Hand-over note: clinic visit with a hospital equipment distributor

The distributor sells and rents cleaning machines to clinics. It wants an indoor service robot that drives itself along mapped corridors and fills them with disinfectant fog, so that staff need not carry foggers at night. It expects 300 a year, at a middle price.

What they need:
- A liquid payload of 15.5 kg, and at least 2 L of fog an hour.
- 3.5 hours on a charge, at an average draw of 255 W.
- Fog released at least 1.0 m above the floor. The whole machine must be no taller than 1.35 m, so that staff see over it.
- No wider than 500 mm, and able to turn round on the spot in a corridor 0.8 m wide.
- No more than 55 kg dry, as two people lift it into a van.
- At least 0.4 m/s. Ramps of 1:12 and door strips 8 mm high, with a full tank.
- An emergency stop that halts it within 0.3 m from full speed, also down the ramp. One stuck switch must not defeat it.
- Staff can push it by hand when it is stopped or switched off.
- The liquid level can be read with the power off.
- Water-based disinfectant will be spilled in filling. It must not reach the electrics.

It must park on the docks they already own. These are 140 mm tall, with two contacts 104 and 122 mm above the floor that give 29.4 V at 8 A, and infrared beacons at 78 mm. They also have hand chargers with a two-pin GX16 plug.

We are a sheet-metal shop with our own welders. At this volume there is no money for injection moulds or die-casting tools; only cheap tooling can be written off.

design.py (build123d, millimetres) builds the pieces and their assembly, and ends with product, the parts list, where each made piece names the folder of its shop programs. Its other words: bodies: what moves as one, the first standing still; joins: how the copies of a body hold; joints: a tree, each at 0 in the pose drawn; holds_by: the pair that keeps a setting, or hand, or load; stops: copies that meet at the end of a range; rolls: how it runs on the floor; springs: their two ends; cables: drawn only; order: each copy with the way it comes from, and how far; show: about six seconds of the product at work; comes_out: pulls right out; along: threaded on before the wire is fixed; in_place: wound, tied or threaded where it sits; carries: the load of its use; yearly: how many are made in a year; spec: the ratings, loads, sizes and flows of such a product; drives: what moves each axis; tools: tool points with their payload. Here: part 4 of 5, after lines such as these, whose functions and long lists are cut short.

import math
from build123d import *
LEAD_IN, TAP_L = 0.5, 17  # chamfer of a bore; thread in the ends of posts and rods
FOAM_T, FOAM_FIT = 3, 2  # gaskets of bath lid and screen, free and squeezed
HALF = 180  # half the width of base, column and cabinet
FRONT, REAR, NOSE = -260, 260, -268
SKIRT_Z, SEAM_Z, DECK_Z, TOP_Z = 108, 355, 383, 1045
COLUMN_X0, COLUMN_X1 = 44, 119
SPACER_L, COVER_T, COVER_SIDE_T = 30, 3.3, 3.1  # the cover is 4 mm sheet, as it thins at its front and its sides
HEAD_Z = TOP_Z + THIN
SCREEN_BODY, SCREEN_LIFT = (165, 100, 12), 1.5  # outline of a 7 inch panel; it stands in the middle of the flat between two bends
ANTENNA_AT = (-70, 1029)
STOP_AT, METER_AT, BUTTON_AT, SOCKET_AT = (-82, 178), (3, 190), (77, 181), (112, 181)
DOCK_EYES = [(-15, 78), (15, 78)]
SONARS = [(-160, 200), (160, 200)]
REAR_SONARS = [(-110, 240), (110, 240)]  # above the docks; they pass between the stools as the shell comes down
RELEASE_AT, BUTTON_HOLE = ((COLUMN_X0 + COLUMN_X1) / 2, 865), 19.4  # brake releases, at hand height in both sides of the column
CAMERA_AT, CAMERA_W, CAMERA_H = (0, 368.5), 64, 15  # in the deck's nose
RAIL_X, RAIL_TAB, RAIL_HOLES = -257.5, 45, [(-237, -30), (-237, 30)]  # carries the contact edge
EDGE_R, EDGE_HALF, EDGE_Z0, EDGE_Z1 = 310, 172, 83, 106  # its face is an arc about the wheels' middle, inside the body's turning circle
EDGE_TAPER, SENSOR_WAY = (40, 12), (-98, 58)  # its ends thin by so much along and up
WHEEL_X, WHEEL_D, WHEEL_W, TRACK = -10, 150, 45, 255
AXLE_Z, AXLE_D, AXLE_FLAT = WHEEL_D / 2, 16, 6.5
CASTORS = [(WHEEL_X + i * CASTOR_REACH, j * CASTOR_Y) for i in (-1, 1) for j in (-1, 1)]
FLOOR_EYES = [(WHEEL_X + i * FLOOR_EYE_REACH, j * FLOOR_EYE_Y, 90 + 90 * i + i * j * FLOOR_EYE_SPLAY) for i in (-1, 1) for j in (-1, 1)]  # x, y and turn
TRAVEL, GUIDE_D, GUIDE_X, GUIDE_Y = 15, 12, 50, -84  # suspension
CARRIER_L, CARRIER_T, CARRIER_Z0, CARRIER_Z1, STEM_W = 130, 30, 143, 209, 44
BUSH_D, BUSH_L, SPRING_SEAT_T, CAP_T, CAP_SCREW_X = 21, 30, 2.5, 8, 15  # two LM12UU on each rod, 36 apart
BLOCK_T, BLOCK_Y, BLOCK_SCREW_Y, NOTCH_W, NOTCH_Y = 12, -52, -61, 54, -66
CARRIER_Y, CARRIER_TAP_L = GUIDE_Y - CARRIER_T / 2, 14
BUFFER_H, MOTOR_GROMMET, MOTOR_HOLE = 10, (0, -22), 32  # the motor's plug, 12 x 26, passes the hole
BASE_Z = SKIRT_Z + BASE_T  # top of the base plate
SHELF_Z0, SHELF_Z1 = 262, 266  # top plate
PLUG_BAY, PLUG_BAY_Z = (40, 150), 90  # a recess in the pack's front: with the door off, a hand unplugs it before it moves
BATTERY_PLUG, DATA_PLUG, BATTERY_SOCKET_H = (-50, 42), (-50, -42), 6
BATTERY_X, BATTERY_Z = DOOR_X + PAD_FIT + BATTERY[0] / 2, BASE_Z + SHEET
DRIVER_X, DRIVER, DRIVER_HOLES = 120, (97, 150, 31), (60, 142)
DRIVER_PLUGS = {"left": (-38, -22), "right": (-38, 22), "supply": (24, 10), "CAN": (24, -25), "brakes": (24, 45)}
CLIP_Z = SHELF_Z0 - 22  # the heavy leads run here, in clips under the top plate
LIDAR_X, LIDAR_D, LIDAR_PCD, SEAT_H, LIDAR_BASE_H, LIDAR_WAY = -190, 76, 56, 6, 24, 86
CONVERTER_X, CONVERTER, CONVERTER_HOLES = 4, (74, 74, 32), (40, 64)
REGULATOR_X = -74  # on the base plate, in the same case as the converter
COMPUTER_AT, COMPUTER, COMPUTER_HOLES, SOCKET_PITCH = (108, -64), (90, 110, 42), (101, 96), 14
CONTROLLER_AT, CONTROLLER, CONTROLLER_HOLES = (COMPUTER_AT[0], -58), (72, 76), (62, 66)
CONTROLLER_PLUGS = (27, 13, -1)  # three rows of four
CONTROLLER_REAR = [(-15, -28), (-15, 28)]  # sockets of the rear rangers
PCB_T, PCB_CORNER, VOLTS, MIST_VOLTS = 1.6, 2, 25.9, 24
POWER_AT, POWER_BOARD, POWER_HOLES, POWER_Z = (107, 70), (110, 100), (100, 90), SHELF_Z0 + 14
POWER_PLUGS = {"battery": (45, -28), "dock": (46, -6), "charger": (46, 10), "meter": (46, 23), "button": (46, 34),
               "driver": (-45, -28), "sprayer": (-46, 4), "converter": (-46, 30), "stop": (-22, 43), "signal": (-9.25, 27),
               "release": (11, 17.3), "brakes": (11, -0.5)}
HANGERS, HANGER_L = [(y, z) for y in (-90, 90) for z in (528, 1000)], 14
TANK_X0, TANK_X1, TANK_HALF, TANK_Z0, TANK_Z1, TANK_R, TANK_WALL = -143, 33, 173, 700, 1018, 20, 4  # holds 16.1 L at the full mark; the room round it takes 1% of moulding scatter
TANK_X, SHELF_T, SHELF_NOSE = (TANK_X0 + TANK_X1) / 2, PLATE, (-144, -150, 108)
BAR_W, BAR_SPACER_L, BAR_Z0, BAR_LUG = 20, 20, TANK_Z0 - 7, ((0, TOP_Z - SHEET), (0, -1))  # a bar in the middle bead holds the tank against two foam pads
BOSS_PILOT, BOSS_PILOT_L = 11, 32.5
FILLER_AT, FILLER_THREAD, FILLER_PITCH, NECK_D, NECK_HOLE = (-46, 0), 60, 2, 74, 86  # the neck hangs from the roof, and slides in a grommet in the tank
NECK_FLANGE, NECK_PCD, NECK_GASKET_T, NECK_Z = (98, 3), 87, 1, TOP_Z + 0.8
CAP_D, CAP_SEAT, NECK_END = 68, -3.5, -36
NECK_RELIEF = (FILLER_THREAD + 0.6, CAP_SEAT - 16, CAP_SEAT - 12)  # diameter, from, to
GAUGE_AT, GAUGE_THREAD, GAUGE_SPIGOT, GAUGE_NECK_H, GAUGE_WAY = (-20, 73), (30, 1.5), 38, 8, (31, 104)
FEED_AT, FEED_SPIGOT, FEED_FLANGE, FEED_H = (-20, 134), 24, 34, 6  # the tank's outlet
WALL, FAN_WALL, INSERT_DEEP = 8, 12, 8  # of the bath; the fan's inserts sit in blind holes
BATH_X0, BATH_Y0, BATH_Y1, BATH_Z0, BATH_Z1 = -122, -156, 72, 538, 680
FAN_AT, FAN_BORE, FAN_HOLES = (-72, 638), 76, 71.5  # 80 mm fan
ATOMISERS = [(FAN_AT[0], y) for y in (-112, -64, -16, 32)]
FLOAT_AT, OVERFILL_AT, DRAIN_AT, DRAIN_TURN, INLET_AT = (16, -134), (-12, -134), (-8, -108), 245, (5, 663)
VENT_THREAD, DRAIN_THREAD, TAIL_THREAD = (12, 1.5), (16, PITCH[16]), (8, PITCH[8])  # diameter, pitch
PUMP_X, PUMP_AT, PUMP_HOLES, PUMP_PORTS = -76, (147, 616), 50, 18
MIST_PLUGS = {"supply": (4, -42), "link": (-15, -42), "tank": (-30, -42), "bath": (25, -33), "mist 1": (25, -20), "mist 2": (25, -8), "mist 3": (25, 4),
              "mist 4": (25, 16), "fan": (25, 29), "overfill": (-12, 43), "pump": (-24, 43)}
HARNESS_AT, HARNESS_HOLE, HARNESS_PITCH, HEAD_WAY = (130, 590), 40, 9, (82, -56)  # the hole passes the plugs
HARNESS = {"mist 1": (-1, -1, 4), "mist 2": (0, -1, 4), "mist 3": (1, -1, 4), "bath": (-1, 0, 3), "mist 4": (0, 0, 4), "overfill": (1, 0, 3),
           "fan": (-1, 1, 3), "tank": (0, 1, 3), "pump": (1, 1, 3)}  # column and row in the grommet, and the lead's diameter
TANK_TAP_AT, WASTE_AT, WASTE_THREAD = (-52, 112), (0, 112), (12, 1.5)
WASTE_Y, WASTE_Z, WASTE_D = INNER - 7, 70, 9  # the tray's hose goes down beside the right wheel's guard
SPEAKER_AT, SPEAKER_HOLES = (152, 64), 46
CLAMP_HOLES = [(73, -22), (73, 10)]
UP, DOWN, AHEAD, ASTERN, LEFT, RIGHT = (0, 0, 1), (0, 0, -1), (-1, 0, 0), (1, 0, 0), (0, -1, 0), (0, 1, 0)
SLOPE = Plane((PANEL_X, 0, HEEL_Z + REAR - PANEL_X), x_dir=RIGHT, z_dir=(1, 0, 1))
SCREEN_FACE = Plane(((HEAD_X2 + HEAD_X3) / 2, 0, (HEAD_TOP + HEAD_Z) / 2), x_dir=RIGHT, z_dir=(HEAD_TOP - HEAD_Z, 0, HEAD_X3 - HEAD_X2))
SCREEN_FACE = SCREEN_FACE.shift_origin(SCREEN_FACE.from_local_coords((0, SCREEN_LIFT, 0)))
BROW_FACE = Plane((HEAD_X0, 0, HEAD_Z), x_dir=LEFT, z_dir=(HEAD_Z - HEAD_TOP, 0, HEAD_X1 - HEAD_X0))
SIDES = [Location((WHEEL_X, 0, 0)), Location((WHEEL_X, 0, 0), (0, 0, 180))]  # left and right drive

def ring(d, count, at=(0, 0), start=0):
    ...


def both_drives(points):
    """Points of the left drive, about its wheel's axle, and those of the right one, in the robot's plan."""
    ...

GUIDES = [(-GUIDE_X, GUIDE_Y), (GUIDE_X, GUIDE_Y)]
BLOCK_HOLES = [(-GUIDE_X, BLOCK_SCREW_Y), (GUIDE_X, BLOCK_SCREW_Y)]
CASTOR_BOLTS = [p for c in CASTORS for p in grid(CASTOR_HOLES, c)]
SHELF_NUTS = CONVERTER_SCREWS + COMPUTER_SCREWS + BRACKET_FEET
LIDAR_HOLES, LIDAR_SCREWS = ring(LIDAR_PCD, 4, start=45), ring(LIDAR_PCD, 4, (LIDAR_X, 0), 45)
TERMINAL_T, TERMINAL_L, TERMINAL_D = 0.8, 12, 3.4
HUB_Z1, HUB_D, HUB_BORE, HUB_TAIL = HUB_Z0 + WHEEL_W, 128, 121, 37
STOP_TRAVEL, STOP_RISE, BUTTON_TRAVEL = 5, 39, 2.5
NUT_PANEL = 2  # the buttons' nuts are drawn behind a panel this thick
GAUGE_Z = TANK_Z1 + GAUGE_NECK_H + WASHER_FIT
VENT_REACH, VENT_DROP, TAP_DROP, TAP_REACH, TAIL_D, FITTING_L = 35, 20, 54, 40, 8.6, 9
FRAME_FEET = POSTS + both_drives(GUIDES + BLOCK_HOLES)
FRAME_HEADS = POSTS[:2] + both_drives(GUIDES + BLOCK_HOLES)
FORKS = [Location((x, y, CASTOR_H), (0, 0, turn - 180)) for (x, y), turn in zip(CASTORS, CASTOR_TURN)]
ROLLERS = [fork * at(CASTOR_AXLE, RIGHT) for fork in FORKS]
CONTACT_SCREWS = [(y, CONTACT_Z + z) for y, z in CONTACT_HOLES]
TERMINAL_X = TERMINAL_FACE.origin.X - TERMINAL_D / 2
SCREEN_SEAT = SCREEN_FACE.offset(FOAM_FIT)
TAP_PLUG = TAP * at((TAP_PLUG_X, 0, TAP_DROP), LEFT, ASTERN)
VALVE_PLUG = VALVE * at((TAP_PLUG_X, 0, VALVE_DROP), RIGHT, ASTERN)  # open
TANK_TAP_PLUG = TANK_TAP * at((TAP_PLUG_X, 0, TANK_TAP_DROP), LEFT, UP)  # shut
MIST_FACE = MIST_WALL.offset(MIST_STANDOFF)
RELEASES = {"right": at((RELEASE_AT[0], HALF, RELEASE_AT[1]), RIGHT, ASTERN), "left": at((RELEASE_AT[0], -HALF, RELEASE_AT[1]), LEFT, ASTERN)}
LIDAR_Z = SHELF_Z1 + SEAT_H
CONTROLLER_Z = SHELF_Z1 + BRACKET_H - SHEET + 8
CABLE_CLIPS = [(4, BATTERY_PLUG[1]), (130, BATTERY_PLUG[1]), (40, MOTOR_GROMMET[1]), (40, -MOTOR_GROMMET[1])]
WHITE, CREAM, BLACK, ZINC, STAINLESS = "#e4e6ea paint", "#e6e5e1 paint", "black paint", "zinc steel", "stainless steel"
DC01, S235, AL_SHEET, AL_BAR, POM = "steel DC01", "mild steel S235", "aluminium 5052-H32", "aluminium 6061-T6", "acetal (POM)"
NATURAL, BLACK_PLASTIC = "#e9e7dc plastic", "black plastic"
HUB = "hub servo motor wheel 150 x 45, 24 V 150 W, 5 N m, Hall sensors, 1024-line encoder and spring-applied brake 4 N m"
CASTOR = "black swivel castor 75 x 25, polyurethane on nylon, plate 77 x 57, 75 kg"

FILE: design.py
LIDAR = "planar lidar on its spin motor, 360 degrees, 12 m, 5 V 2 W"
FAN = "axial fan with brushless motor, 80 x 80 x 25, 24 V 5 W, 100 m3/h, 110 Pa, IP55"
STOP = "emergency stop button 22 mm, 30 mm head, twist release, 2 NC"
BUTTON = "panel push button 19 mm, latching, flush, 5 A"
RELEASE_BUTTON = "panel push button 19 mm, momentary, flush, IP65, 5 A"
DRAIN_TAP = "angle plug valve on a swivel stem M16 x 1.5, PP, with tail for 8 mm hose"
TANK_VALVE = "tee with a plug valve in its branch, on a swivel stem M16 x 1.5, PP, with tails for 8 and 4 mm hose"
BULKHEAD_TAP = "angle plug valve with a bulkhead thread M16 x 1.5, PP, with tails for 8 mm hose"


def made(material, finish, *names, **more):
    return {name: {"folder": name.lower().replace(" ", "_"), "material": material, "finish": finish, **more} for name in names}


def standard(size, *names, finish=ZINC):
    return {name: {"bought": size, "finish": finish} for name in names}


def unit(name, material, finish, grams, *threads, **more):
    return {"bought": name, "material": material, "finish": finish, "grams": grams, **({"threads": list(threads)} if threads else {}), **more}


def thread(male, d, pitch, z0, z1, point=(0, 0)):
    return {"male": male, "d": d, "pitch": pitch, "from": [*point, z0], "to": [*point, z1]}


def each(name, count, first=1):
    return [f"{name}-{k}" for k in range(first, first + count)]


def pairs(name, count, other, how):
    return [[copy, other, how] for copy in each(name, count)]


def put(copies, way=UP, travel=40, **more):
    return {"put": [copies] if isinstance(copies, str) else copies, "from": list(way), "travel": travel, **more}


def moved(copies, *path):
    return {"put": [copies] if isinstance(copies, str) else copies, "path": [list(p) for p in path]}


def group(name, first, *steps):
    return {"group": name, "steps": [{"put": [first]}, *steps]}


def lead(d, finish, *corners, start="chassis"):
    """A cable along straight runs between corners, which it rounds at 3.5 diameters or more."""
    points = [Vector(p) for p in corners]
    ways = [(b - a).normalized() for a, b in zip(points, points[1:])]
    through = [[start, points[0], ways[0]]]
    for corner, a, b in zip(points[1:], ways, ways[1:]):
        back = 3.5 * d * math.tan(math.radians(a.get_angle(b)) / 2) + 1
        through += [["chassis", corner - a * back, a], ["chassis", corner + b * back, b]]
    through.append(["chassis", points[-1], ways[-1]])
    return {"d": d, "finish": finish, "through": [[body, [round(v, 2) for v in p], [round(v, 3) for v in w]] for body, p, w in through]}


def to_power(plug, z, pin=0):
    """The last two corners of a lead that comes down from z on a plug of the power board."""
    x, y = POWER_AT[0] + POWER_PLUGS[plug][0], POWER_AT[1] + POWER_PLUGS[plug][1] + pin
    return (x, y, z), (x, y, POWER_Z + PCB_T)


def to_mist(plug, high):
    """The last two corners of a lead that comes square on a plug of the mist board."""
    return [MIST_FACE.from_local_coords((*MIST_PLUGS[plug], z)) for z in (high, PCB_T)]


def harness_bore(plug, x):
    column, row, _ = HARNESS[plug]
    return x, HARNESS_AT[0] + column * HARNESS_PITCH, HARNESS_AT[1] + row * HARNESS_PITCH


def mist_lead(plug, finish, *corners):
    """From the cabinet, through its own bore in the grommet, and down the column to the mist board."""
    column, row, d = HARNESS[plug]
    x, y, z = harness_bore(plug, 75 + row * HARNESS_PITCH)
    over, socket = to_mist(plug, 50 + 13 * row + 4.3 * column)
    return lead(d, finish, *corners, (x, y, z), (x, y, over.X + over.Z - x), over, socket)


def to_controller(column, row, z=348):
    x, y = CONTROLLER_AT[0] + CONTROLLER_PLUGS[column], CONTROLLER_AT[1] + 14 * (row - 1.5)
    return (x, y, z), (x, y, CONTROLLER_Z + PCB_T + 7)


def to_computer(socket, x):
    y = COMPUTER_AT[1] + SOCKET_PITCH * (socket - 2.5)
    return (x, y, SHELF_Z1 + 22), (COMPUTER_AT[0] + COMPUTER[0] / 2 + 3, y, SHELF_Z1 + 22)


def to_driver(plug, z):
    x, y = DRIVER_PLUGS[plug]
    return (DRIVER_X + x, y, z), (DRIVER_X + x, y, SKIRT_Z + DRIVER[2] + 8)


def motor_lead(side, j):
    """Out of the hollow axle, up through the grommet, in which it slides as the wheel springs, and over a clip to the driver."""
    y = -j * MOTOR_GROMMET[1]
    cable = lead(7, "black rubber", (WHEEL_X, -j * (CARRIER_Y + HUB_TAIL), AXLE_Z), (WHEEL_X, y, AXLE_Z), (WHEEL_X, y, CLIP_Z), *to_driver(side, CLIP_Z), start=f"{side} carrier")
    for point in cable["through"][1:3]:
        point[0] = f"{side} carrier"
    return cable


def battery_lead():
    """Over the pack and down into its recess. The loop lets the plug be drawn out through the doorway, clear of the pack."""
    x, y, z = BATTERY_X + BATTERY_PLUG[0], BATTERY_PLUG[1], SHELF_Z0 - 7
    return lead(7, "red rubber", (x, y, BATTERY_SOCKET_Z), (x, y, z), (-108, y, z), (-72, y, 175), (-28, y, CLIP_Z), (206, y, CLIP_Z), (206, y, 335), *to_power("battery", 335))


def brake_link(side, j):
    """The brake's two cores, from the brakes' plug to their motor's."""
    return lead(2.5, "red rubber", *[(x, y - 8 + 3 * j, z) for x, y, z in to_driver("brakes", 176)[::-1]], *[(x, y + 9 * j, z) for x, y, z in to_driver(side, 176)])


def forward_way(y, row):
    """From a window of the top plate, under the lidar's slot and over the converter to the controller."""
    return (-22, y, SHELF_Z1 + 5), (-22, y, 346), *to_controller(2, row, 346)


def floor_tail(k, z):
    """The first two corners of a lead that leaves a floor sensor's back."""
    x, y, turn = FLOOR_EYES[k]
    return [(*ring(2 * reach, 1, (x, y), turn)[0], z) for reach in (8, 26)]


def floor_link(k):
    """From the left floor sensor to the right one, under the base plate."""
    return lead(3, "grey rubber", *floor_tail(k, 96), *floor_tail(k + 1, 96)[::-1])


def sensor_lead(k, *corners):
    """From under the front of the base plate, up through the sensor grommet."""
    x, y, lane = SENSOR_WAY[0] + 3 - 6 * k, SENSOR_WAY[1], 70.5 + 4 * k
    return lead(3, "grey rubber", *corners, (x, y, corners[-1][2]), (x, y, 140), (x, lane, SHELF_Z1 + 5), *forward_way(lane, 1 + k))


def data_lead():
    """From the pack's recess, over it and down in a loop, as the battery's lead runs."""
    x, y, z, lane = BATTERY_X + DATA_PLUG[0], DATA_PLUG[1], SHELF_Z0 - 8, -72
    return lead(3, "blue rubber", (x, y, BATTERY_SOCKET_Z), (x, y, z), (-113, lane, z), (-113, lane, 205), (-88, lane, 205), (-88, lane, SHELF_Z1 + 5), *forward_way(lane, 0))


BATTERY_SOCKET_Z = BATTERY_Z + PLUG_BAY_Z + BATTERY_SOCKET_H
BASE_SIDES = ["Base left side-1", "Base right side-1"]
TOP_SCREWS = each("Top plate screw", len(FRAME_HEADS))
UPPER_BLOCK_SCREWS = [screw for screw, point in zip(TOP_SCREWS, FRAME_HEADS) if point in both_drives(BLOCK_HOLES)]
DRIVES = list(enumerate(("left", "right")))
CORNERS = list(enumerate(("front left", "front right", "rear left", "rear right")))
HOSE_CLIPS = {"Pump hose clip-1": "Suction", "Pump hose clip-2": "Suction", "Pump hose clip-3": "Dosing", "Pump hose clip-4": "Dosing",
              "Level hose clip-1": "Level", "Dump hose clip-1": "Dump", "Dump hose clip-2": "Dump", "Waste hose clip-1": "Waste"}
PLUGS = {"Drain tap": TAP_PLUG, "Tank valve": VALVE_PLUG, "Tank tap": TANK_TAP_PLUG}
SLOPE_OUT, SCREEN_OUT, BROW_OUT = SLOPE.z_dir, SCREEN_FACE.z_dir, BROW_FACE.z_dir


def hub_fixed(k):
    return [f"{name}-{k + 1}" for name in ("Hub axle", "Hub stator", "Hub encoder reader", "Hub brake magnet", "Hub brake plate")] + each("Hub inner ring", 2, 2 * k + 1)


def hub_turning(k):
    return [f"{name}-{k + 1}" for name in ("Hub shell", "Hub cover", "Hub magnets", "Hub code ring", "Hub brake lining", "Hub seal", "Hub tyre")] + each("Hub outer ring", 2, 2 * k + 1)


def castor(k):
    return [f"Castor {part}-{k + 1}" for part in ("plate", "fork", "axle", "hub", "tread")]


product = {
    "name": "Indoor mist disinfection robot",
    "yearly": 300,
    "pieces": {
        # Steel below the seam and aluminium above it: with a full tank the robot stands on a slope of 10 degrees
        **made(S235, BLACK, "Base plate", "Edge rail", "Castor pad"),
        **made(DC01, BLACK, "Wheel guard"),
        **made("structural steel S355", ZINC, "Axle cap"),
        **made("free-cutting steel 11SMnPb30", ZINC, "Frame post"),
        **made(AL_SHEET, "aluminium", "Top plate", "Left stool", "Right stool", "Controller bracket", "Battery tray", "Driver plate", "Pump bracket", "Tank bar"),
        **made(AL_BAR, "aluminium", "End block", "Wheel carrier", "Stop post", "Lidar seat"),
        **made("hardened shaft steel", "steel", "Guide rod"),
        **made("spring steel", "blackened steel", "Spring"),
        **made("rubber NR", "black rubber", "Bump ring"),
        **made("foam", "black foam", "Battery pad", "Battery gasket", "Panel gasket", "Bath gasket", "Door gasket", "Screen gasket", "Tank pad"),  # closed-cell EPDM
        **made("rubber EPDM", "black rubber", "Filler gasket"),
        **made(DC01, ZINC, "Battery strap", "Screen clamp"),
        **made("FR4", "green", "Power board", "Mist board"),
        **made(DC01, WHITE, "Base rear", "Base front", "Base brow", "Base left side", "Base right side", "Shell lug", "Battery door", "Service panel", "Panel stiffener"),
        **made(AL_SHEET, WHITE, "Deck", "Left side", "Right side", "Column front", "Column back", "Column crown", "Foot plate", "Head wrap", "Head side", "Head floor"),
        **made(AL_BAR, WHITE, "Bolt tube", "Nose tube"),
        **made(AL_BAR, WHITE, "Hanger boss", threads=[thread(False, 6, 1, 0, HANGER_L)]),
        **made(POM, "#77797c plastic", "Stop cup"),
        **made(POM, "white plastic", "Contact block", "Contact backing"),

        **made("copper", "copper", "Contact strip"),
        **made(AL_SHEET, CREAM, "Cabinet wrap", "Cabinet back", "Tank shelf", "Cover lug"),
        **made(AL_BAR, CREAM, "Tank boss", threads=[thread(False, 6, 1, BOSS_PILOT_L, BOSS_PILOT_L - TAP_L)]),
        **made("ABS", "#e6e5e1 plastic", "Front cover"),
        **made("acrylic", "clear", "Sight pane"),
        **made("PVC", "grey plastic", "Drip tray", "Riser", "Duct flange", "Offset block"),
        **made("HDPE", NATURAL, "Tank"),
        **made("HDPE", NATURAL, "Tank outlet", threads=[thread(False, *DRAIN_THREAD, -TANK_WALL, FEED_H)]),
        **made("HDPE", NATURAL, "Gauge neck", threads=[thread(False, *GAUGE_THREAD, -TANK_WALL, GAUGE_NECK_H)]),
        **made("HDPE", NATURAL, "Filler neck", threads=[thread(False, FILLER_THREAD, FILLER_PITCH, NECK_RELIEF[2], CAP_SEAT)]),
        **made("PP", NATURAL, "Bath floor", "Bath front", "Bath back", "Bath vent end", "Bath fan end", "Bath baffle", "Bath lid", "Bath door", "Mist socket"),
        **made("PP", "white plastic", "Mist outlet"),
        # Screws in tapped metal go in with medium threadlocker, those at the tank and in the clinch nuts with a nylon patch
        **standard("ISO4762 M6x16", "Base plate screw", "Top plate screw", "Stop post screw", "Stool screw", finish=STAINLESS),
        **standard("ISO4762 M6x12", "Column screw", finish=STAINLESS),
        **standard("ISO4762 M6x20", "Axle cap screw"),
        **standard("ISO4762 M4x8", "Driver screw", "Regulator screw", "Bracket screw", "Head floor screw", finish=STAINLESS),
        **standard("ISO4762 M4x12", "Bath screw", "Converter screw", finish=STAINLESS),
        **standard("ISO4762 M4x70", "Offset block screw", finish=STAINLESS),
        **standard("ISO4762 M3x16", "Lidar screw"),
        **standard("ISO4762 M3x8", "Pump screw", finish=STAINLESS),
        **standard("ISO7380 M6x60", "Tank screw", finish=STAINLESS),
        **standard("ISO7380 M6x16", "Hanger screw", finish=STAINLESS),
        **standard("ISO7380 M4x35", "Fan screw", finish=STAINLESS),
        **standard("ISO7380 M4x20", "Nose screw", finish=STAINLESS),
        **standard("ISO7380 M4x10", "Computer screw", "Shell screw", "Cover screw", "Bar screw", finish=STAINLESS),
        **standard("ISO7380 M4x8", "Panel screw", "Door screw", "Driver plate screw", "Guard screw", "Strap screw", "Floor sensor screw", "Pump bracket screw", finish=STAINLESS),
        **standard("ISO7380 M4x6", "Head screw", "Edge rail screw", finish=STAINLESS),
        **standard("ISO7380 M3x6", "Controller screw", "Power board screw", "Mist board screw", "Speaker screw", "Screen clamp screw", finish=STAINLESS),
        **standard("ISO10642 M3x20", "Contact screw", finish="brass"),
        **standard("ISO10642 M3x8", "Filler screw", "Duct screw", finish=STAINLESS),
        **standard("TAPPING 2.9x19", "Lid screw", finish=STAINLESS),
        **standard("STUD M6x25", "Castor stud"),
        **standard("STUD M3x12", "Cup stud", finish=WHITE),  # pressed in flush before the shell is coated
        **standard("ISO7089 M6", "Castor washer"),
        **standard("ISO7089 M12", "Spring seat"),
        **standard("ISO7040 M6", "Castor nut"),
        **standard("ISO4032 M3", "Contact nut", finish="brass"),
        **standard("ISO10511 M3", "Terminal nut", "Cup nut"),
        **standard("CLINCH M6", "Top plate nut", "Stool nut"),
        **standard("CLINCH M4", "Shell nut", "Nose nut", "Driver nut", "Electronics nut", "Crown nut", "Cover nut", "Bath nut", "Pump bracket nut", "Head floor nut", "Head lip nut", finish=STAINLESS),
        **standard("CLINCH M3", "Pump nut", "Filler nut", "Duct nut", finish=STAINLESS),
        **standard("STANDOFF M3x8", "Controller standoff", "Mist board standoff", finish=STAINLESS),
        **standard("STANDOFF M4x4", "Hatch standoff", "Door standoff", finish=STAINLESS),
        **standard("STANDOFF M3x14", "Power board standoff"),
        **standard("INSERT M4x6", "Fan insert", finish="brass"),
        **standard("ISO2338 6x16", "Dowel", finish=STAINLESS),
        **standard("ORING 50x2", "Socket O-ring", "Riser O-ring", finish="black rubber"),
        **standard("ORING 54x2", "Outlet O-ring", finish="black rubber"),
        "Cover spacer": unit("hexagon standoff M4 x 30, male-female, 7 across flats", "stainless steel 304", STAINLESS, 9, thread(True, 4, 0.7, 0, -6), thread(False, 4, 0.7, SPACER_L, SPACER_L - 10)),
        "Bar spacer": unit("hexagon standoff M4 x 20, male-female, 7 across flats", "stainless steel 304", STAINLESS, 6, thread(True, 4, 0.7, 0, -6), thread(False, 4, 0.7, BAR_SPACER_L, BAR_SPACER_L - 10)),
        "Thumb screw": unit("knurled thumb screw DIN 653 M4 x 12", "stainless steel 304", STAINLESS, 6, thread(True, 4, 0.7, 0, -12)),
        "Bath door insert": unit("flanged knurled heat-set insert M4, closed end, 6 x 10", "stainless steel 316", STAINLESS, 1.3, thread(False, 4, 0.7, FOAM_FIT, 1.5 - WALL)),
        "Contact sleeve": unit("plain spacer 3.2 x 6 x 8, brass", "brass", "brass", 1.4),
        "Contact washer": unit("wide washer 3.2 x 9 x 0.8, brass", "brass", "brass", 0.4),
        "Lid spacer": unit("plain spacer 3.2 x 4.5 x 2, PP", "PP", NATURAL, 0.02),
        "Motor grommet": unit("slit rubber grommet, 32 mm hole in 4 mm plate, bore 15", "rubber", "black rubber", 7),
        "Sensor grommet": unit("slit rubber grommet, 20 mm hole in 4 mm plate, grips two 3 mm leads", "rubber", "black rubber", 3),
        "Deck grommet": unit("rubber grommet, 16 mm hole in 1.5 mm sheet, grips a 9 mm hose", "rubber EPDM", "black rubber", 1.5),
        "Tray grommet": unit("sealing grommet, 28 mm hole in 1.5 to 2 mm sheet, for a 22 mm pipe", "rubber EPDM", "black rubber", 2.5),
        "Tank grommet": unit("tank grommet, 86 mm hole in a 4 mm wall, for a 74 mm pipe", "rubber EPDM", "black rubber", 20),
        "Lidar grommet": unit("sealing grommet, 86 mm hole in 1.5 mm sheet, for a 76 mm pipe", "rubber EPDM", "black rubber", 16),
        "Deck seal": unit("self-adhesive soft closed-cell EPDM sponge strip 8 x 4", "foam", "light grey foam", 8),
        "Cover seal": unit("self-adhesive closed-cell EPDM sponge strip 3 x 1.8", "foam", "light grey foam", 2),
        "Column seal": unit("self-adhesive closed-cell EPDM sponge strip 5 x 4.2", "foam", "black foam", 4),
        "Head grommet": unit("slit rubber grommet, 20 mm hole in 2.5 to 3 mm sheet, grips a 6 mm lead", "rubber", "black rubber", 3),
        "Cabinet grommet": unit("slit multiple sealing grommet, 40 mm hole in 1.5 mm sheet, grips nine leads of 3 and 4 mm", "rubber EPDM", "black rubber", 9),
        "Shelf grommet": unit("slit rubber grommet, 10 mm hole in 3 mm sheet, grips a 2.5 mm lead", "rubber", "black rubber", 1),
        "Cable clip": unit("self-adhesive stand-off cable clip for 7 mm", "PA6", NATURAL, 1.5),
        "Ring terminal": unit("bare ring terminal 1.5 mm2, M3", "copper, tinned", "tin", 0.6),
        "Guide bush": unit("sealed linear ball bush 12 x 21 x 30, 410 N", "bearing steel 100Cr6", "steel", 32),
        "Buffer": unit("rubber buffer 20 x 10 with M6 x 10 stud", "rubber", "black rubber", 9, thread(True, 6, 1, 0, -10)),
        "Hub axle": unit(HUB, "steel C45", "steel", 130),
        "Hub stator": unit(HUB, "electrical steel and copper", "copper", 1000),
        "Hub encoder reader": unit(HUB, "FR4", "green", 10),
        "Hub code ring": unit(HUB, "stainless steel 304", STAINLESS, 10),
        "Hub magnets": unit(HUB, "neodymium on steel", "nickel", 340),
        "Hub brake magnet": unit(HUB, "mild steel and copper", "blackened steel", 255),
        "Hub brake plate": unit(HUB, "steel C45", "steel", 240),
        "Hub brake lining": unit(HUB, "friction lining", "dark grey plastic", 14),
        "Hub inner ring": unit(HUB, "bearing steel 100Cr6", "steel", 14),
        "Hub outer ring": unit(HUB, "bearing steel 100Cr6", "steel", 25),
        "Hub seal": unit(HUB, "rubber NBR", "black rubber", 4),
        "Hub cover": unit(HUB, "aluminium A380", "aluminium", 150),
        "Hub shell": unit(HUB, "aluminium A380", "#9b9c9a paint", 290),
        "Hub tyre": unit(HUB, "rubber", "black rubber", 260),
        "Castor plate": unit(CASTOR, "steel DC01", BLACK, 153),
        "Castor fork": unit(CASTOR, "steel DC01", BLACK, 170),
        "Castor axle": unit(CASTOR, "zinc steel", ZINC, 24),
        "Castor hub": unit(CASTOR, "PA6", "#b4b6b8 plastic", 37),
        "Castor tread": unit(CASTOR, "polyurethane rubber", "black rubber", 50),
        "Battery": unit("lithium battery pack 7S 25.9 V 40 Ah with protection board, thermistor and data link", "lithium cells in a plastic case", "#24508c plastic", 5900),
        "Wheel driver": unit("two-channel hub servo driver 24 V, 15 A rated and 30 A peak a channel, 24 V brake output, CAN", "aluminium", "black anodised aluminium", 430),
        "Converter": unit("potted DC converter 24 V to 12 V, 60 W", "aluminium", "aluminium", 280),
        "Regulator": unit("potted buck-boost DC converter 19-36 V to 24 V, 8 A", "aluminium", "aluminium", 300),
        "Computer": unit("fanless computer 12 V 20 W with wireless module", "aluminium", "dark grey paint", 650),
        "Motion controller": unit("motion controller 5 V 1 W with CAN, inertial sensor and 14 sockets", "FR4", "#1d4f9c plastic", 40),
        "Lidar base": unit(LIDAR, "ABS", BLACK_PLASTIC, 120, *[thread(False, 3, 0.5, 0, 8, p) for p in LIDAR_HOLES]),
        "Lidar head": unit(LIDAR, "PC", BLACK_PLASTIC, 70),
        "Stop button body": unit(STOP, "PA6", "dark grey plastic", 14, thread(True, 22, 1.5, -13, -0.5)),
        "Stop button head": unit(STOP, "PA6", "#8e1f26 plastic", 9),
        "Stop button nut": unit(STOP, "PA6", "grey plastic", 4, thread(False, 22, 1.5, -8, -NUT_PANEL)),
        "Stop button contacts": unit(STOP, "PA6", BLACK_PLASTIC, 28),
        "Power button body": unit(BUTTON, "stainless steel 304", STAINLESS, 21.6, thread(True, 19, 1, 0, -16)),
        "Power button cap": unit(BUTTON, "stainless steel 304", "dark grey paint", 3.6),
        "Power button nut": unit(BUTTON, "nickel brass", "nickel", 4.2, thread(False, 19, 1, -NUT_PANEL, -5)),
        "Release button body": unit(RELEASE_BUTTON, "stainless steel 304", STAINLESS, 21.6, thread(True, 19, 1, 0, -16)),
        "Release button cap": unit(RELEASE_BUTTON, "stainless steel 304", STAINLESS, 3.6),
        "Release button nut": unit(RELEASE_BUTTON, "nickel brass", "nickel", 4.2, thread(False, 19, 1, -NUT_PANEL, -5)),
        "Charge socket": unit("GX16 panel socket, 2 pins, 7 A", "zinc alloy", "nickel", 12, thread(True, 16, 1, 0, -14)),
        "Charge socket nut": unit("panel nut M16 x 1", "brass", "nickel", 2, thread(False, 16, 1, 0, 3)),
        "Battery meter": unit("snap-in LCD battery meter 24 V 0.1 W", "ABS", "#232b29 plastic", 25),
        "Dock receiver": unit("infrared dock receiver M10, 5 V", "PC", BLACK_PLASTIC, 4, thread(True, 10, 1, 0, -16)),
        "Dock receiver nut": unit("panel nut M10 x 1", "brass", "nickel", 2, thread(False, 10, 1, 0, 3)),
        "Ultrasonic ranger": unit("ultrasonic ranger M18, 5 V, 2 m", "PBT", BLACK_PLASTIC, 14, thread(True, 18, 1, 0, -20)),
        "Ranger nut": unit("panel nut M18 x 1", "brass", "nickel", 3, thread(False, 18, 1, 0, 3)),
        "Floor sensor": unit("time-of-flight floor sensor on a bus, 5 V 0.2 W, 1 m", "PC", BLACK_PLASTIC, 14),
        "Contact edge": unit("self-adhesive safety bumper 344 x 23 x 62, skinned foam, 45 mm overtravel, switching strip with end resistor, 5 V", "polyurethane foam", "black rubber", 90),
        "Depth camera": unit("snap-in depth camera, USB, 5 V 2 W, 90 degrees", "ABS", BLACK_PLASTIC, 30),
        "Panel pull": unit("snap-in recessed pull 74 x 24", "ABS", "#949ba3 plastic", 9),
        "Antenna": unit("stick-on antenna 2.4 and 5 GHz", "ABS", BLACK_PLASTIC, 18),
        "Touch screen": unit("7 inch touch screen module 12 V 4 W with audio amplifier", "glass and ABS", "#0c1016 plastic", 290,
                             *[thread(False, 3, 0.5, -SCREEN_BODY[2], 7 - SCREEN_BODY[2], (i * x, y)) for i in (-1, 1) for x, y in CLAMP_HOLES]),
        "Speaker": unit("loudspeaker 36 mm, 8 ohm 3 W", "zinc steel", BLACK_PLASTIC, 30, *[thread(False, 3, 0.5, 0, 6, (i * SPEAKER_HOLES / 2, 0)) for i in (-1, 1)]),
        "Fan frame": unit(FAN, "PBT-GF30", BLACK_PLASTIC, 50),
        "Fan rotor": unit(FAN, "PBT-GF30", "dark grey plastic", 30),
        "Fan filter": unit("fan filter guard 80 mm", "ABS", BLACK_PLASTIC, 15),
        "Atomiser": unit("ultrasonic atomiser 1.7 MHz with its oscillator, 20 mm disc that is changed from above, 24 V 30 W, 550 ml/h", "stainless steel 316", STAINLESS, 95, thread(True, 30, 1.5, 2, 16)),
        "Atomiser seal": unit("flat sealing washer 30 x 40 x 1.5, FKM", "rubber FKM", "black rubber", 1.5),
        "Atomiser nut": unit("lock nut M30 x 1.5, PP", "PP", NATURAL, 2, thread(False, 30, 1.5, 0, 5)),
        "Bath level switch": unit("two-point float switch M10, PP, 24 V 0.1 A", "PP", "white plastic", 14, thread(True, 10, 1.5, -2, -18)),
        "Overfill switch": unit("float switch M10, PP, opens on rising, 24 V 0.5 A", "PP", "white plastic", 11, thread(True, 10, 1.5, -2, -18)),
        "Standpipe": unit("overflow standpipe M16 x 1.5, PP, bore 10, with a duckbill", "PP", "white plastic", 8, thread(True, *DRAIN_THREAD, 0, -12)),
        "Tray waste": unit("flanged waste M12 x 1.5, PP, with tail for 6 mm hose", "PP", "white plastic", 2, thread(True, *WASTE_THREAD, 0, -12)),
        "Waste nut": unit("lock nut M12 x 1.5, PP", "PP", "white plastic", 0.7, thread(False, *WASTE_THREAD, 0, 5)),
        "Tank tap nut": unit("lock nut M16 x 1.5, PP", "PP", "white plastic", 1, thread(False, *DRAIN_THREAD, 0, 5)),
        "Level switch seal": unit("flat sealing washer 10 x 19 x 1.5, FKM", "rubber FKM", "black rubber", 0.5),
        "Level switch nut": unit("lock nut M10, PP", "PP", "white plastic", 0.5, thread(False, 10, 1.5, 0, 5)),
        "Tank gauge": unit("two-point float rod level switch M30 x 1.5, 320 mm, PP, 24 V 0.1 A", "PP", "white plastic", 45, thread(True, *GAUGE_THREAD, 0, -13)),
        "Gauge seal": unit("flat sealing washer 30 x 40 x 1.5, FKM", "rubber FKM", "black rubber", 1.5),
        "Tail seal": unit("flat sealing washer 8 x 13 x 1.5, FKM", "rubber FKM", "black rubber", 0.2),
        **{name: unit("flat sealing washer 12 x 18 x 1.5, FKM", "rubber FKM", "black rubber", 0.4) for name in ("Elbow seal", "Waste seal")},
        **{name: unit("flat sealing washer 16 x 22 x 1.5, FKM", "rubber FKM", "black rubber", 0.5) for name in ("Tap seal", "Valve seal", "Tank tap seal", "Standpipe seal")},
        "Filler cap": unit("vented flush cap M60 x 2, PP, with EPDM liner", "PP", "white plastic", 30, thread(True, FILLER_THREAD, FILLER_PITCH, 0, -11)),
        "Strainer": unit("filler strainer 52 x 45, PP", "PP", NATURAL, 9),
        "Dosing pump": unit("peristaltic pump 24 V 5 W, 80 ml/min", "PP", "#2f5fa8 plastic", 110),
        "Hose tail": unit("barbed hose tail M8, PVDF, for 4 mm hose", "PVDF", "white plastic", 2, thread(True, *TAIL_THREAD, 0, -11)),
        "Hose elbow": unit("swivel elbow hose tail M12 x 1.5, PP, long neck, for 8 mm hose", "PP", "white plastic", 7, thread(True, *VENT_THREAD, 0, -FITTING_L)),
        "Drain tap body": unit(DRAIN_TAP, "PP", "white plastic", 22, thread(True, *DRAIN_THREAD, 0, -FITTING_L)),
        "Drain tap plug": unit(DRAIN_TAP, "PP", "light grey plastic", 3),
        "Tank valve body": unit(TANK_VALVE, "PP", "white plastic", 14, thread(True, *DRAIN_THREAD, 0, -FITTING_L)),
        "Tank valve plug": unit(TANK_VALVE, "PP", "light grey plastic", 3),
        "Tank tap body": unit(BULKHEAD_TAP, "PP", "white plastic", 14, thread(True, *DRAIN_THREAD, 0, -14)),
        "Tank tap plug": unit(BULKHEAD_TAP, "PP", "light grey plastic", 3),
        "Duct elbow": unit("PVC elbow 50 mm, spigot and push-fit socket", "PVC", "grey plastic", 70),
        "Pump hose clip": unit("spring wire hose clip 7 mm", "stainless steel 304", STAINLESS, 0.2, flexible=True),
        **{name: unit("spring wire hose clip 12 mm", "stainless steel 304", STAINLESS, 0.3, flexible=True) for name in ("Level hose clip", "Dump hose clip")},
        "Waste hose clip": unit("spring wire hose clip 9 mm", "stainless steel 304", STAINLESS, 0.2, flexible=True),
        "Level hose": unit("silicone hose 8 x 12", "silicone", "#e8e6da rubber", 16, flexible=True, tube=12),
        "Dump hose": unit("silicone hose 8 x 12", "silicone", "#e8e6da rubber", 12, flexible=True, tube=12),
        "Waste hose": unit("silicone hose 6 x 9", "silicone", "#e8e6da rubber", 18, flexible=True, tube=WASTE_D),
        "Suction hose": unit("silicone hose 4 x 7", "silicone", "#e8e6da rubber", 2, flexible=True, tube=7),
        "Dosing hose": unit("silicone hose 4 x 7", "silicone", "#e8e6da rubber", 6, flexible=True, tube=7),
    },
    "bodies": {
        "chassis": ["Base plate-1"],
        **{f"{side} carrier": [f"Wheel carrier-{k + 1}", f"Buffer-{k + 1}", f"Axle cap-{k + 1}", *each("Axle cap screw", 2, 2 * k + 1), *each("Guide bush", 4, 4 * k + 1), *each("Spring seat", 2, 2 * k + 1), *hub_fixed(k)] for k, side in DRIVES},
        **{f"{side} wheel": hub_turning(k) for k, side in DRIVES},
        **{f"{corner} fork": castor(k)[1:3] for k, corner in CORNERS},
        **{f"{corner} roller": castor(k)[3:] for k, corner in CORNERS},
        "lidar head": ["Lidar head-1"],
        "fan rotor": ["Fan rotor-1"],
        "stop head": ["Stop button head-1"],
        "button cap": ["Power button cap-1"],
        **{f"{side} release cap": [f"Release button cap-{k + 1}"] for k, side in enumerate(RELEASES)},
        **{f"{name.lower()} plug": [f"{name} plug-1"] for name in PLUGS},
        "filler cap": ["Filler cap-1"],
    },
    "joins": [
        # TIG, ground flush where it shows
        *[[a, b, "weld"] for a, b in (
            ("Base brow-1", "Base front-1"), ("Column back-1", "Foot plate-1"), ("Deck-1", "Foot plate-1"), ("Column front-1", "Deck-1"), ("Column crown-1", "Column front-1"), ("Column crown-1", "Column back-1"),
            ("Cabinet back-1", "Cabinet wrap-1"), ("Tank shelf-1", "Cabinet wrap-1"), ("Tank shelf-1", "Cabinet back-1"))],
        *[[side, other, "weld"] for side in BASE_SIDES for other in ("Base front-1", "Base brow-1", "Base rear-1")],
        *[[side, other, "weld"] for side in ("Left side-1", "Right side-1") for other in ("Foot plate-1", "Deck-1", "Column front-1", "Column back-1", "Column crown-1")],
        *[[lug, wall, "weld"] for lug, wall in zip(each("Shell lug", 6), ["Base rear-1"] * 2 + BASE_SIDES * 2)],
        *pairs("Bolt tube", 4, "Column front-1", "weld"), *pairs("Hanger boss", 4, "Column front-1", "weld"), *pairs("Nose tube", 2, "Deck-1", "weld"),
        *pairs("Cover lug", 5, "Cabinet wrap-1", "weld"), *pairs("Tank boss", 4, "Cabinet back-1", "weld"), *pairs("Head side", 2, "Head wrap-1", "weld"),
        *pairs("Panel stiffener", 2, "Service panel-1", "weld"),  # spot welds
        # hot air, with a rod of the same plastic
        *[[f"Bath {wall}-1", "Bath floor-1", "weld"] for wall in ("front", "back", "vent end", "fan end", "baffle")],
        *[[f"Bath {wall}-1", f"Bath {end} end-1", "weld"] for wall in ("front", "back") for end in ("vent", "fan")],
        ["Mist socket-1", "Bath back-1", "weld"], *[[boss, "Tank-1", "weld"] for boss in ("Gauge neck-1", "Tank outlet-1")],
        *pairs("Castor stud", 16, "Base plate-1", "press"), *pairs("Driver nut", 4, "Driver plate-1", "press"), *pairs("Door standoff", 4, "Base front-1", "press"),
        *pairs("Nose nut", 2, "Base brow-1", "press"), *pairs("Electronics nut", len(SHELF_NUTS), "Top plate-1", "press"),
        *pairs("Top plate nut", 2, "Top plate-1", "press"), *pairs("Power board standoff", 4, "Top plate-1", "press"), *pairs("Controller standoff", 4, "Controller bracket-1", "press"),
        *[[nut, stool, "press"] for nut, stool in zip(each("Stool nut", 6) + each("Dowel", 2), ["Left stool-1"] * 3 + ["Right stool-1"] * 3 + ["Left stool-1", "Right stool-1"])],
        *[[nut, lug, "press"] for nut, lug in zip(each("Shell nut", 6) + each("Cover nut", 5), each("Shell lug", 6) + each("Cover lug", 5))],
        *pairs("Crown nut", 6, "Column crown-1", "press"), *pairs("Hatch standoff", 4, "Column back-1", "press"), *pairs("Bath nut", 4, "Cabinet back-1", "press"),
        *pairs("Mist board standoff", 4, "Column front-1", "press"), *pairs("Pump nut", 2, "Pump bracket-1", "press"), *pairs("Head floor nut", 2, "Head floor-1", "press"),
        *pairs("Head lip nut", 2, "Head wrap-1", "press"), *pairs("Fan insert", 4, "Bath fan end-1", "press"),
        *pairs("Cup stud", 3, "Base rear-1", "press"), *pairs("Duct nut", 4, "Column front-1", "press"), *pairs("Filler nut", 4, "Cabinet wrap-1", "press"),
        *pairs("Pump bracket nut", 2, "Pump bracket-1", "press"), *pairs("Bath door insert", 6, "Bath front-1", "press"),
        *[[hose, tail, "press"] for hose, tail in (("Level hose-1", "Hose elbow-1"), ("Level hose-1", "Drain tap body-1"), ("Suction hose-1", "Tank valve body-1"),
                                                   ("Suction hose-1", "Dosing pump-1"), ("Dosing hose-1", "Dosing pump-1"), ("Dosing hose-1", "Hose tail-1"),
                                                   ("Dump hose-1", "Tank valve body-1"), ("Dump hose-1", "Tank tap body-1"), ("Waste hose-1", "Tray waste-1"))],
        *[[clip, f"{hose} hose-1", "clamp"] for clip, hose in HOSE_CLIPS.items()],  # the level hose has none at the top: pulled off there, it drains the bath
        ["Outlet O-ring-1", "Mist outlet-1", "press"], ["Outlet O-ring-1", "Offset block-1", "press"],
        ["Battery meter-1", "Base rear-1", "snap"], ["Panel pull-1", "Service panel-1", "snap"], ["Depth camera-1", "Deck-1", "snap"],
        *pairs("Motor grommet", 2, "Base plate-1", "snap"), ["Cabinet grommet-1", "Cabinet back-1", "snap"], ["Shelf grommet-1", "Tank shelf-1", "snap"],
        ["Sensor grommet-1", "Base plate-1", "snap"], ["Deck grommet-1", "Deck-1", "snap"], ["Tray grommet-1", "Drip tray-1", "snap"], ["Tank grommet-1", "Tank-1", "snap"],
        ["Lidar grommet-1", "Base front-1", "snap"],
        # retaining compound; solvent cement; acrylic tape
        *[[bush, f"Wheel carrier-{k // 4 + 1}", "glue"] for k, bush in enumerate(each("Guide bush", 8))],
        ["Duct flange-1", "Duct elbow-1", "glue"], ["Riser-1", "Offset block-1", "glue"],
        ["Antenna-1", "Column back-1", "glue"], ["Drip tray-1", "Cabinet wrap-1", "glue"], ["Battery pad-1", "Battery door-1", "glue"],
        ["Panel gasket-1", "Column back-1", "glue"], ["Screen gasket-1", "Head wrap-1", "glue"], *pairs("Cable clip", len(CABLE_CLIPS), "Top plate-1", "glue"),
        *[["Deck seal-1", wall, "glue"] for wall in ("Base rear-1", "Base brow-1", *BASE_SIDES)], ["Column seal-1", "Column front-1", "glue"], ["Cover seal-1", "Front cover-1", "glue"],
        ["Contact edge-1", "Edge rail-1", "glue"], *pairs("Tank pad", 2, "Cabinet back-1", "glue"), ["Battery gasket-1", "Battery door-1", "glue"], ["Sight pane-1", "Front cover-1", "glue"],
    ],
    "joints": [
        *[{"name": f"{side} suspension", "type": "slide", "on": "chassis", "moves": f"{side} carrier", "at": (SIDES[k] * Pos(0, GUIDE_Y, CARRIER_Z1)).position, "axis": UP, "range": [-TRAVEL, TRAVEL]} for k, side in DRIVES],
        *[{"name": f"{side} wheel", "type": "hinge", "on": f"{side} carrier", "moves": f"{side} wheel", "at": [WHEEL_X, (2 * k - 1) * TRACK / 2, AXLE_Z], "axis": LEFT} for k, side in DRIVES],
        *[{"name": f"{corner} swivel", "type": "hinge", "on": "chassis", "moves": f"{corner} fork", "at": FORKS[k].position, "axis": UP} for k, corner in CORNERS],
        *[{"name": f"{corner} roller", "type": "hinge", "on": f"{corner} fork", "moves": f"{corner} roller", "at": ROLLERS[k].position, "axis": Plane(ROLLERS[k]).z_dir} for k, corner in CORNERS],
        {"name": "lidar", "type": "hinge", "on": "chassis", "moves": "lidar head", "at": [LIDAR_X, 0, LIDAR_Z + LIDAR_BASE_H], "axis": UP},
        {"name": "fan", "type": "hinge", "on": "chassis", "moves": "fan rotor", "at": [FAN_AT[0], BATH_Y1 + 12, FAN_AT[1]], "axis": RIGHT},
        {"name": "stop button", "type": "slide", "on": "chassis", "moves": "stop head", "at": [REAR - 25, *STOP_AT], "axis": AHEAD, "range": [0, STOP_TRAVEL]},
        {"name": "power button", "type": "slide", "on": "chassis", "moves": "button cap", "at": [REAR, *BUTTON_AT], "axis": AHEAD, "range": [0, BUTTON_TRAVEL]},
        *[{"name": f"{side} release button", "type": "slide", "on": "chassis", "moves": f"{side} release cap", "at": place.position, "axis": -Plane(place).z_dir, "range": [0, BUTTON_TRAVEL]}
          for side, place in RELEASES.items()],
        *[{"name": name.lower(), "type": "hinge", "on": "chassis", "moves": f"{name.lower()} plug", "at": plug.position, "axis": Plane(plug).z_dir, "holds_by": [f"{name} plug-1", f"{name} body-1"]}
          for name, plug in PLUGS.items()],
        {"name": "filler cap", "type": "screw", "on": "chassis", "moves": "filler cap", "at": [*FILLER_AT, NECK_Z + CAP_SEAT], "axis": UP, "pitch": FILLER_PITCH, "range": [0, 2160], "comes_out": True},
    ],
    "stops": [
        *[{"joint": f"{side} suspension", "at": TRAVEL, "between": [f"Buffer-{k + 1}", f"Stop post-{k + 1}"]} for k, side in DRIVES],
        *[{"joint": f"{side} suspension", "at": -TRAVEL, "between": [f"Wheel carrier-{k + 1}", f"Bump ring-{2 * k + 1}"]} for k, side in DRIVES],
        {"joint": "stop button", "at": STOP_TRAVEL, "between": ["Stop button head-1", "Stop button body-1"]},
        {"joint": "power button", "at": BUTTON_TRAVEL, "between": ["Power button cap-1", "Power button body-1"]},
        *[{"joint": f"{side} release button", "at": BUTTON_TRAVEL, "between": [f"Release button cap-{k + 1}", f"Release button body-{k + 1}"]} for k, side in enumerate(RELEASES)],
        {"joint": "filler cap", "at": 0, "between": ["Filler cap-1", "Filler neck-1"]},
    ],
    "springs": [{"copy": f"Spring-{k + 1}", "from": [f"{DRIVES[k // 2][1]} carrier", [x, y, CARRIER_Z1 + SPRING_SEAT_T]], "to": ["chassis", [x, y, SHELF_Z0 - BLOCK_T]]} for k, (x, y) in enumerate(both_drives(GUIDES))],
    "drives": [
        *[{"joint": f"{side} wheel", "by": [f"Hub stator-{k + 1}", f"Hub magnets-{k + 1}"], "rated": 5, "peak": 12, "speed": 384, "brake": True} for k, side in DRIVES],
        {"joint": "lidar", "by": ["Lidar base-1", "Lidar head-1"], "rated": 0.01, "peak": 0.02, "speed": 3600},
        {"joint": "fan", "by": ["Fan frame-1", "Fan rotor-1"], "rated": 0.006, "peak": 0.012, "speed": 30000},
    ],
    "rolls": {"along": AHEAD, "wheels": [[f"{side} wheel", f"Hub tyre-{k + 1}"] for k, side in DRIVES]},
    "tools": [{"on": "Tank-1", "at": [TANK_X, 0, (TANK_Z0 + TANK_Z1) / 2], "payload_kg": 15.5}],
    "carries": [{"on": ["Tank-1"], "newtons": 158}],
    # Rails, all from the battery (25.9 V, 40 Ah, 30 A) through the power board:
    #   drive    25.9 V, fuse 20 A, relays K1 and K2 in series: wheel driver; a 7 mm lead with phases, brake, Hall and encoder lines to each hub
    #            (6 A rated, 15 A peak in a phase)
    #   brakes   2 x 0.3 A from the power board, through a diode each from the driver's brake output or from the release buttons in series, which have a 1.5 A fuse
    #            of their own on the battery, ahead of relays and power button
    #   sprayer  from the drive rail, fuse 10 A: regulator, whose 24 V 8 A feeds the mist board; from it four atomisers (1.25 A, fuse 2 A each), fan (0.2 A,
    #            fuse 0.5 A) and, through the overfill switch, the pump (0.2 A, fuse 0.5 A); the bath level switch is its input
    #   logic    25.9 V, fuse 5 A, power button: meter, relay coils, and the converter, whose 12 V 5 A feeds computer and screen
    #   5 V      2 A from the computer's USB: lidar, depth camera and motion controller, which reads rangers, floor sensors, contact edge, dock receivers
    #            and the power board's signal plug, and talks to driver (CAN), battery (charge, current, temperature) and mist board (serial); the tank
    #            gauge's contacts reach it through that link, so the speaker calls at a full tank with the drive rail dead
    #   charge   29.4 V, fuse 10 A: dock contacts (8 A) and GX16 socket (5 A), each behind a diode of its own and sensed by the controller; the cord drops K1
    # One contact of the stop button carries K1's coil, the other those of K2 and the precharge relay K4, so either alone isolates the drive rail; the controller
    # reads both. The brakes' springs then stop the full robot in 0.15 m and hold it on a ramp of 1:12. K1 holds itself through K3, so it stays open until a
    # new start is given on the screen. K1 closes first, K4 charges the driver through 10 ohm, and K2 follows; the rail is read after each step, for welds.
    # To push the robot, two hands hold the release buttons: only together they lift the brakes and drop K1, with the stop pressed, the power off or the cord in. The controller
    # shuts down with a tenth of the charge left, which lifts them for six hours.
    # Lidar, camera and rangers (which see glass) keep the distance: 0.5 m/s only while all three find a metre free, else 0.3 m/s, from which the brakes stop
    # within the contact edge's 45 mm, and 0.1 m/s with anything nearer than 0.3 m. Down a ramp the 0.3 m/s becomes 0.15.
    "cables": [
        *[motor_lead(side, 2 * k - 1) for k, side in DRIVES],
        battery_lead(),
        lead(4, "red rubber", *to_power("brakes", 352)[::-1], (214, 53, 352), (214, 53, 185), *[(x, y + 5, z) for x, y, z in to_driver("brakes", 185)]),
        *[brake_link(side, 2 * k - 1) for k, side in DRIVES],
        lead(3, "red rubber", *to_power("release", 345)[::-1], (178, 100, 345), (178, 112, 456), (104, 112, 530), (104, 112, 740), (RELEASE_AT[0], 112, 800),
             (RELEASE_AT[0], 112, RELEASE_AT[1]), (RELEASES["right"] * Pos(0, 0, -37)).position),
        lead(2.5, "red rubber", *[(RELEASE_AT[0] - x, y, RELEASE_AT[1]) for x, y in ((4.75, HALF - 37), (4.75, 112), (29, 80), (29, -80), (4.75, -112), (4.75, 37 - HALF))]),  # on to the left button, before the riser
        lead(7, "red rubber", *to_power("driver", 345)[::-1], (215, 10, 345), (215, 10, 195), *to_driver("supply", 195)),
        lead(4, "red rubber", *to_power("converter", 325)[::-1], (20, 25, 325), (20, 25, SHELF_Z1 + CONVERTER[2])),
        lead(4, "red rubber", (20, -25, SHELF_Z1 + CONVERTER[2]), (20, -25, 330), (36, -112, 330), (200, -112, 330), *to_computer(0, 200)),
        lead(4, "black rubber", (LIDAR_X + LIDAR_D / 2, 0, 274), (-135, 0, 274), (-75, 47, 269), (186, 47, 269), *to_computer(5, 186)),
        lead(4, "black rubber", (NOSE + 4, *CAMERA_AT), (112, *CAMERA_AT), (176, -43, 316), *to_computer(4, 176)),
        lead(4, "black rubber", *to_controller(0, 2)[::-1], (190, -51, 348), *to_computer(3, 190)),
        lead(4, "blue rubber", *to_controller(0, 3)[::-1], (200, -37, 348), (200, -25, 180), *to_driver("CAN", 180)),
        lead(4, "blue rubber", *to_power("signal", 354)[::-1], *to_controller(2, 3, 354)),
        data_lead(),
        floor_link(0),
        floor_link(2),
        sensor_lead(0, *floor_tail(1, 84), (-150, SENSOR_WAY[1], 84)),
        sensor_lead(1, (RAIL_X - 3, 44, EDGE_Z0 + 2), (RAIL_X - 3, 44, 70), (-236, 44, 70), (-200, 44, 93), (-150, 44, 93)),
        lead(3, "grey rubber", *floor_tail(2, 84), (195, -36, 84), (229, -36, 84), (229, -36, 378), *to_controller(1, 2, 378)),
        *[lead(3, "grey rubber", (FRONT + 20, y, z), (140, y, z), (172, 0.675 * y, z + 12), (172, 0.675 * y, 348 + 16 * k), *to_controller(k, 0, 348 + 16 * k)) for k, (y, z) in enumerate(SONARS)],
        *[lead(3, "grey rubber", (REAR - 16, y, z), (229, y, z), (229, y, 357), *to_controller(k, 1, 357)) for k, (y, z) in enumerate(DOCK_EYES)],
        *[lead(3, "grey rubber", (REAR - 20, y, z), (x, y, z), (x, y, high), (CONTROLLER_AT[0] + u, CONTROLLER_AT[1] + v, high), (CONTROLLER_AT[0] + u, CONTROLLER_AT[1] + v, CONTROLLER_Z + PCB_T + 7))
          for (y, z), (u, v), x, high in zip(REAR_SONARS, CONTROLLER_REAR, (222, 227), (360, 373))],
        lead(5, "yellow rubber", (195, STOP_AT[0], STOP_AT[1] + 19), (195, STOP_AT[0], 226), (186, 116, 226), (186, 113, 328), *to_power("stop", 328)),
        lead(3, "red rubber", (REAR - 37, *BUTTON_AT), (207, *BUTTON_AT), (203, 92, 250), (180, 104, 312), *to_power("button", 312)),
        lead(5, "red rubber", (REAR - 18, *SOCKET_AT), (218, *SOCKET_AT), (212, 104, 250), (196, 80, 320), *to_power("charger", 320)),
        *[lead(1.8, colour, (REAR - 4, METER_AT[0] + s, METER_AT[1]), (222 + s, METER_AT[0] + s, METER_AT[1]), (222 + s, METER_AT[0] + s, 298 + s), (222 + s, 93 + s, 298 + s), *to_power("meter", 298 + s, s))
          for s, colour in ((-1.25, "black rubber"), (1.25, "red rubber"))],
        *[lead(3, colour, (TERMINAL_X, y + TERMINAL_L, z), (TERMINAL_X, 12 - 10 * k, z), (TERMINAL_X - 8 * k, 12 - 10 * k, 142 + 4 * k), (236 - 7 * k, 52 - 8 * k, 168), (236 - 7 * k, 64 - 8 * k, 250),
               (190, 65 - 5 * k, 316 - 4 * k), *to_power("dock", 316 - 4 * k, 2.5 - 5 * k)) for k, (colour, (y, z)) in enumerate(zip(("black rubber", "red rubber"), CONTACT_SCREWS))],
        lead(6, "red rubber", *to_power("sprayer", 336)[::-1], (-12, 100, 336), (-12, 100, 272), (-112, 100, 272), (-112, 100, 185), (-106, 20, 185), (-106, 20, BASE_Z + CONVERTER[2])),
        lead(6, "red rubber", (REGULATOR_X + CONVERTER[0] / 2, -6, 128), (10, -6, 128), (55, -6, 162), (205, -6, 162), (196, 27, 320), (196, 27, 400), *to_mist("supply", 50)),
        lead(4, "blue rubber", *to_controller(1, 3, 372)[::-1], (168, 12, 372), (168, 12, 402), *to_mist("link", 30)),
        lead(6, "black rubber", *to_computer(1, 218)[::-1], (218, HEAD_WAY[1], 397), (*HEAD_WAY, 533), (*HEAD_WAY, 1101), SCREEN_SEAT.from_local_coords((HEAD_WAY[1], 10, -SCREEN_BODY[2]))),
        lead(3, "black rubber", *to_computer(2, 205)[::-1], (205, ANTENNA_AT[0], 410), (95, ANTENNA_AT[0], 520), (95, *ANTENNA_AT), (COLUMN_X1 - 6, *ANTENNA_AT)),
        lead(2.5, "black rubber", (*SPEAKER_AT, HEAD_Z + 17), (*SPEAKER_AT, 1080), (SPEAKER_AT[0], 50, 1101), SCREEN_SEAT.from_local_coords((50, 10, -SCREEN_BODY[2]))),
        *[mist_lead(f"mist {k}", "black rubber", (x + 22, y, 526), (lane, y, 526), (lane, 96, 526), harness_bore(f"mist {k}", lane + 28))
          for k, (x, y), lane in zip(range(1, 5), ATOMISERS, (-19.5, -24, -28.5, -33))],
        mist_lead("fan", "black rubber", (FAN_AT[0] + 40, 85, 645), (-12, 85, 645), harness_bore("fan", 4)),
        mist_lead("bath", "grey rubber", (*FLOAT_AT, 529), (*FLOAT_AT, 514), (FLOAT_AT[0], 96, 516), (FLOAT_AT[0], 96, HARNESS_AT[1]), harness_bore("bath", FLOAT_AT[0])),
        mist_lead("overfill", "grey rubber", (*OVERFILL_AT, 529), (*OVERFILL_AT, 513), (9, -124, 513), (9, 82, 513), (16, 164, 526), (16, 164, HARNESS_AT[1]), harness_bore("overfill", 16)),
        mist_lead("tank", "grey rubber", (GAUGE_AT[0] + 15, GAUGE_AT[1], GAUGE_Z + 5), (8, GAUGE_AT[1], GAUGE_Z + 5), (36, GAUGE_WAY[1], GAUGE_Z + 5), (36, GAUGE_WAY[1], 716),
                  (*GAUGE_WAY, 705), (*GAUGE_WAY, 686), (18, HARNESS_AT[0], 650), harness_bore("tank", 18)),
        mist_lead("pump", "black rubber", (PUMP_X + 42, *PUMP_AT), (-8, *PUMP_AT), harness_bore("pump", 14)),
    ],
    "order": [
        {"put": ["Base plate-1"]},
        put(each("Castor stud", 16)),
        put(each("Frame post", 6)),

        put(["End block-1", "End block-3"]),
        put(each("Guide rod", 4)),
        put(each("Base plate screw", len(FRAME_FEET)), DOWN),
        put(each("Castor pad", 4), DOWN),
        *[put(castor(k), DOWN) for k, corner in CORNERS],
        *[moved(copy, (0, 0, -12), (2 * (x - cx), 2 * (y - cy), 0)) for name in ("Castor washer", "Castor nut")
          for copy, (x, y), (cx, cy) in zip(each(name, 16), CASTOR_BOLTS, [c for c in CASTORS for _ in range(4)])],
        put(each("Bump ring", 4), UP, 150),
        *[step for k, side in DRIVES for step in (
            group(f"{side} carrier", f"Wheel carrier-{k + 1}", put(each("Guide bush", 2, 4 * k + 1)), put(each("Guide bush", 2, 4 * k + 3), DOWN), put(f"Buffer-{k + 1}")),
            put(f"@{side} carrier", UP, 210),
            put(hub_fixed(k) + hub_turning(k), DOWN, 160))],
        put(each("Axle cap", 2), DOWN, 80),
        put(each("Axle cap screw", 4), DOWN, 90),
        put(each("Motor grommet", 2) + ["Sensor grommet-1"]),  # slit, and put round the leads once their plugs are through
        put(each("Wheel guard", 2), DOWN, 120),
        put(each("Guard screw", 8), DOWN, 120),
        put(each("Floor sensor", 4), DOWN, 120),
        put(each("Floor sensor screw", 8), DOWN, 120),
        group("edge", "Edge rail-1", put("Contact edge-1", AHEAD)),
        put("@edge", AHEAD),
        put(each("Edge rail screw", 2), DOWN, 120),
        put("Regulator-1", UP, 170),
        put(each("Regulator screw", 4), UP, 170),
        group("driver", "Driver plate-1", put(each("Driver nut", 4), DOWN), put("Wheel driver-1"), put(each("Driver screw", 4))),
        put("@driver", DOWN, 60),
        put(each("Driver plate screw", 4), DOWN),
        put("Battery tray-1", UP, 170),
        put("Battery strap-1", UP, 170),
        put(each("Strap screw", 4), UP, 170),
        group("bracket", "Controller bracket-1", put(each("Controller standoff", 4), DOWN, 70), put("Motion controller-1"), put(each("Controller screw", 4))),
        group("top plate", "Top plate-1",
              put(each("Top plate nut", 2) + each("Electronics nut", len(SHELF_NUTS)), DOWN), put(each("Power board standoff", 4), DOWN),
              put(each("Stop post", 2) + each("Cable clip", len(CABLE_CLIPS)), DOWN), put(each("Stop post screw", 2)),
              put(["End block-2", "End block-4"], DOWN), put(UPPER_BLOCK_SCREWS),  # tightened once the blocks are on their rods
              put(["Lidar seat-1", "Converter-1", "Computer-1", "Power board-1"]), put(["Lidar base-1", "Lidar head-1"]),
              put(each("Lidar screw", 4), DOWN, 70), put(each("Computer screw", 4) + each("Converter screw", 4) + each("Power board screw", 4), UP, 70),
              put("@bracket", UP, 70), put(each("Bracket screw", 2), UP, 80)),
        put(each("Spring seat", 4), UP, 90),
        put(each("Spring", 4), UP, 90),
        put("@top plate", UP, 70),  # pressed down on the springs while the wheels hang free
        put([screw for screw in TOP_SCREWS if screw not in UPPER_BLOCK_SCREWS], UP, 90),
        *[step for k, side in DRIVES for step in (
            group(f"{side} stool", f"{side.title()} stool-1", put(each("Stool nut", 3, 3 * k + 1), DOWN, 20), put(f"Dowel-{k + 1}")),
            put(f"@{side} stool", UP, 80))],
        put(each("Stool screw", 6), UP, 120),
        *[group(f"shell lug {k}", f"Shell lug-{k}", put(f"Shell nut-{k}")) for k in range(1, 7)],
        group("stop button", "Stop cup-1", put(["Stop button body-1", "Stop button head-1"], ASTERN, 60), put("Stop button nut-1", AHEAD), put("Stop button contacts-1", AHEAD)),
        group("shell front", "Base front-1", put(each("Door standoff", 4), ASTERN)),
        group("brow", "Base brow-1", put(each("Nose nut", 2), ASTERN)),
        group("shell", "Base rear-1", put(each("Cup stud", 3), ASTERN),
              put(BASE_SIDES[0], LEFT), put("@shell front", RIGHT), put("@brow", RIGHT), put(BASE_SIDES[1], RIGHT),
              *[put(f"@shell lug {k}", DOWN, 90) for k in range(1, 7)],
              put("@stop button", AHEAD, 100), put(each("Cup nut", 3), AHEAD, 100),
              put(["Power button body-1", "Power button cap-1"], ASTERN, 50), put(["Battery meter-1", "Charge socket-1", "Contact block-1", *each("Dock receiver", 2)], ASTERN),
              put(["Power button nut-1", "Charge socket nut-1", "Contact backing-1", *each("Dock receiver nut", 2)], AHEAD, 50),
              put(each("Contact sleeve", 4), ASTERN), put(each("Contact strip", 2), ASTERN), put(each("Contact screw", 4), ASTERN),
              put(each("Contact washer", 4), AHEAD), put(each("Contact nut", 4), AHEAD),
              put(each("Ring terminal", 2), AHEAD), put(each("Terminal nut", 2), AHEAD),
              put(each("Ultrasonic ranger", 2, 3), ASTERN), put(each("Ranger nut", 2, 3), AHEAD),
              put(each("Ultrasonic ranger", 2), AHEAD), put(each("Ranger nut", 2), ASTERN), put("Lidar grommet-1", DOWN, 180)),
        put("@shell", UP, 320),
        put(each("Shell screw", 6), DOWN, 120),
        put("Deck seal-1"),
        group("crown", "Column crown-1", put(each("Crown nut", 6), DOWN, 80)),
        group("column back", "Column back-1", put(each("Hatch standoff", 4), -SLOPE_OUT, 120)),
        group("column front", "Column front-1", put(each("Duct nut", 4), ASTERN), put(each("Mist board standoff", 4), -SLOPE_OUT), put(each("Hanger boss", 4), AHEAD), put(each("Bolt tube", 4), AHEAD, 90)),
        group("deck", "Deck-1", put(each("Nose tube", 2), ASTERN)),
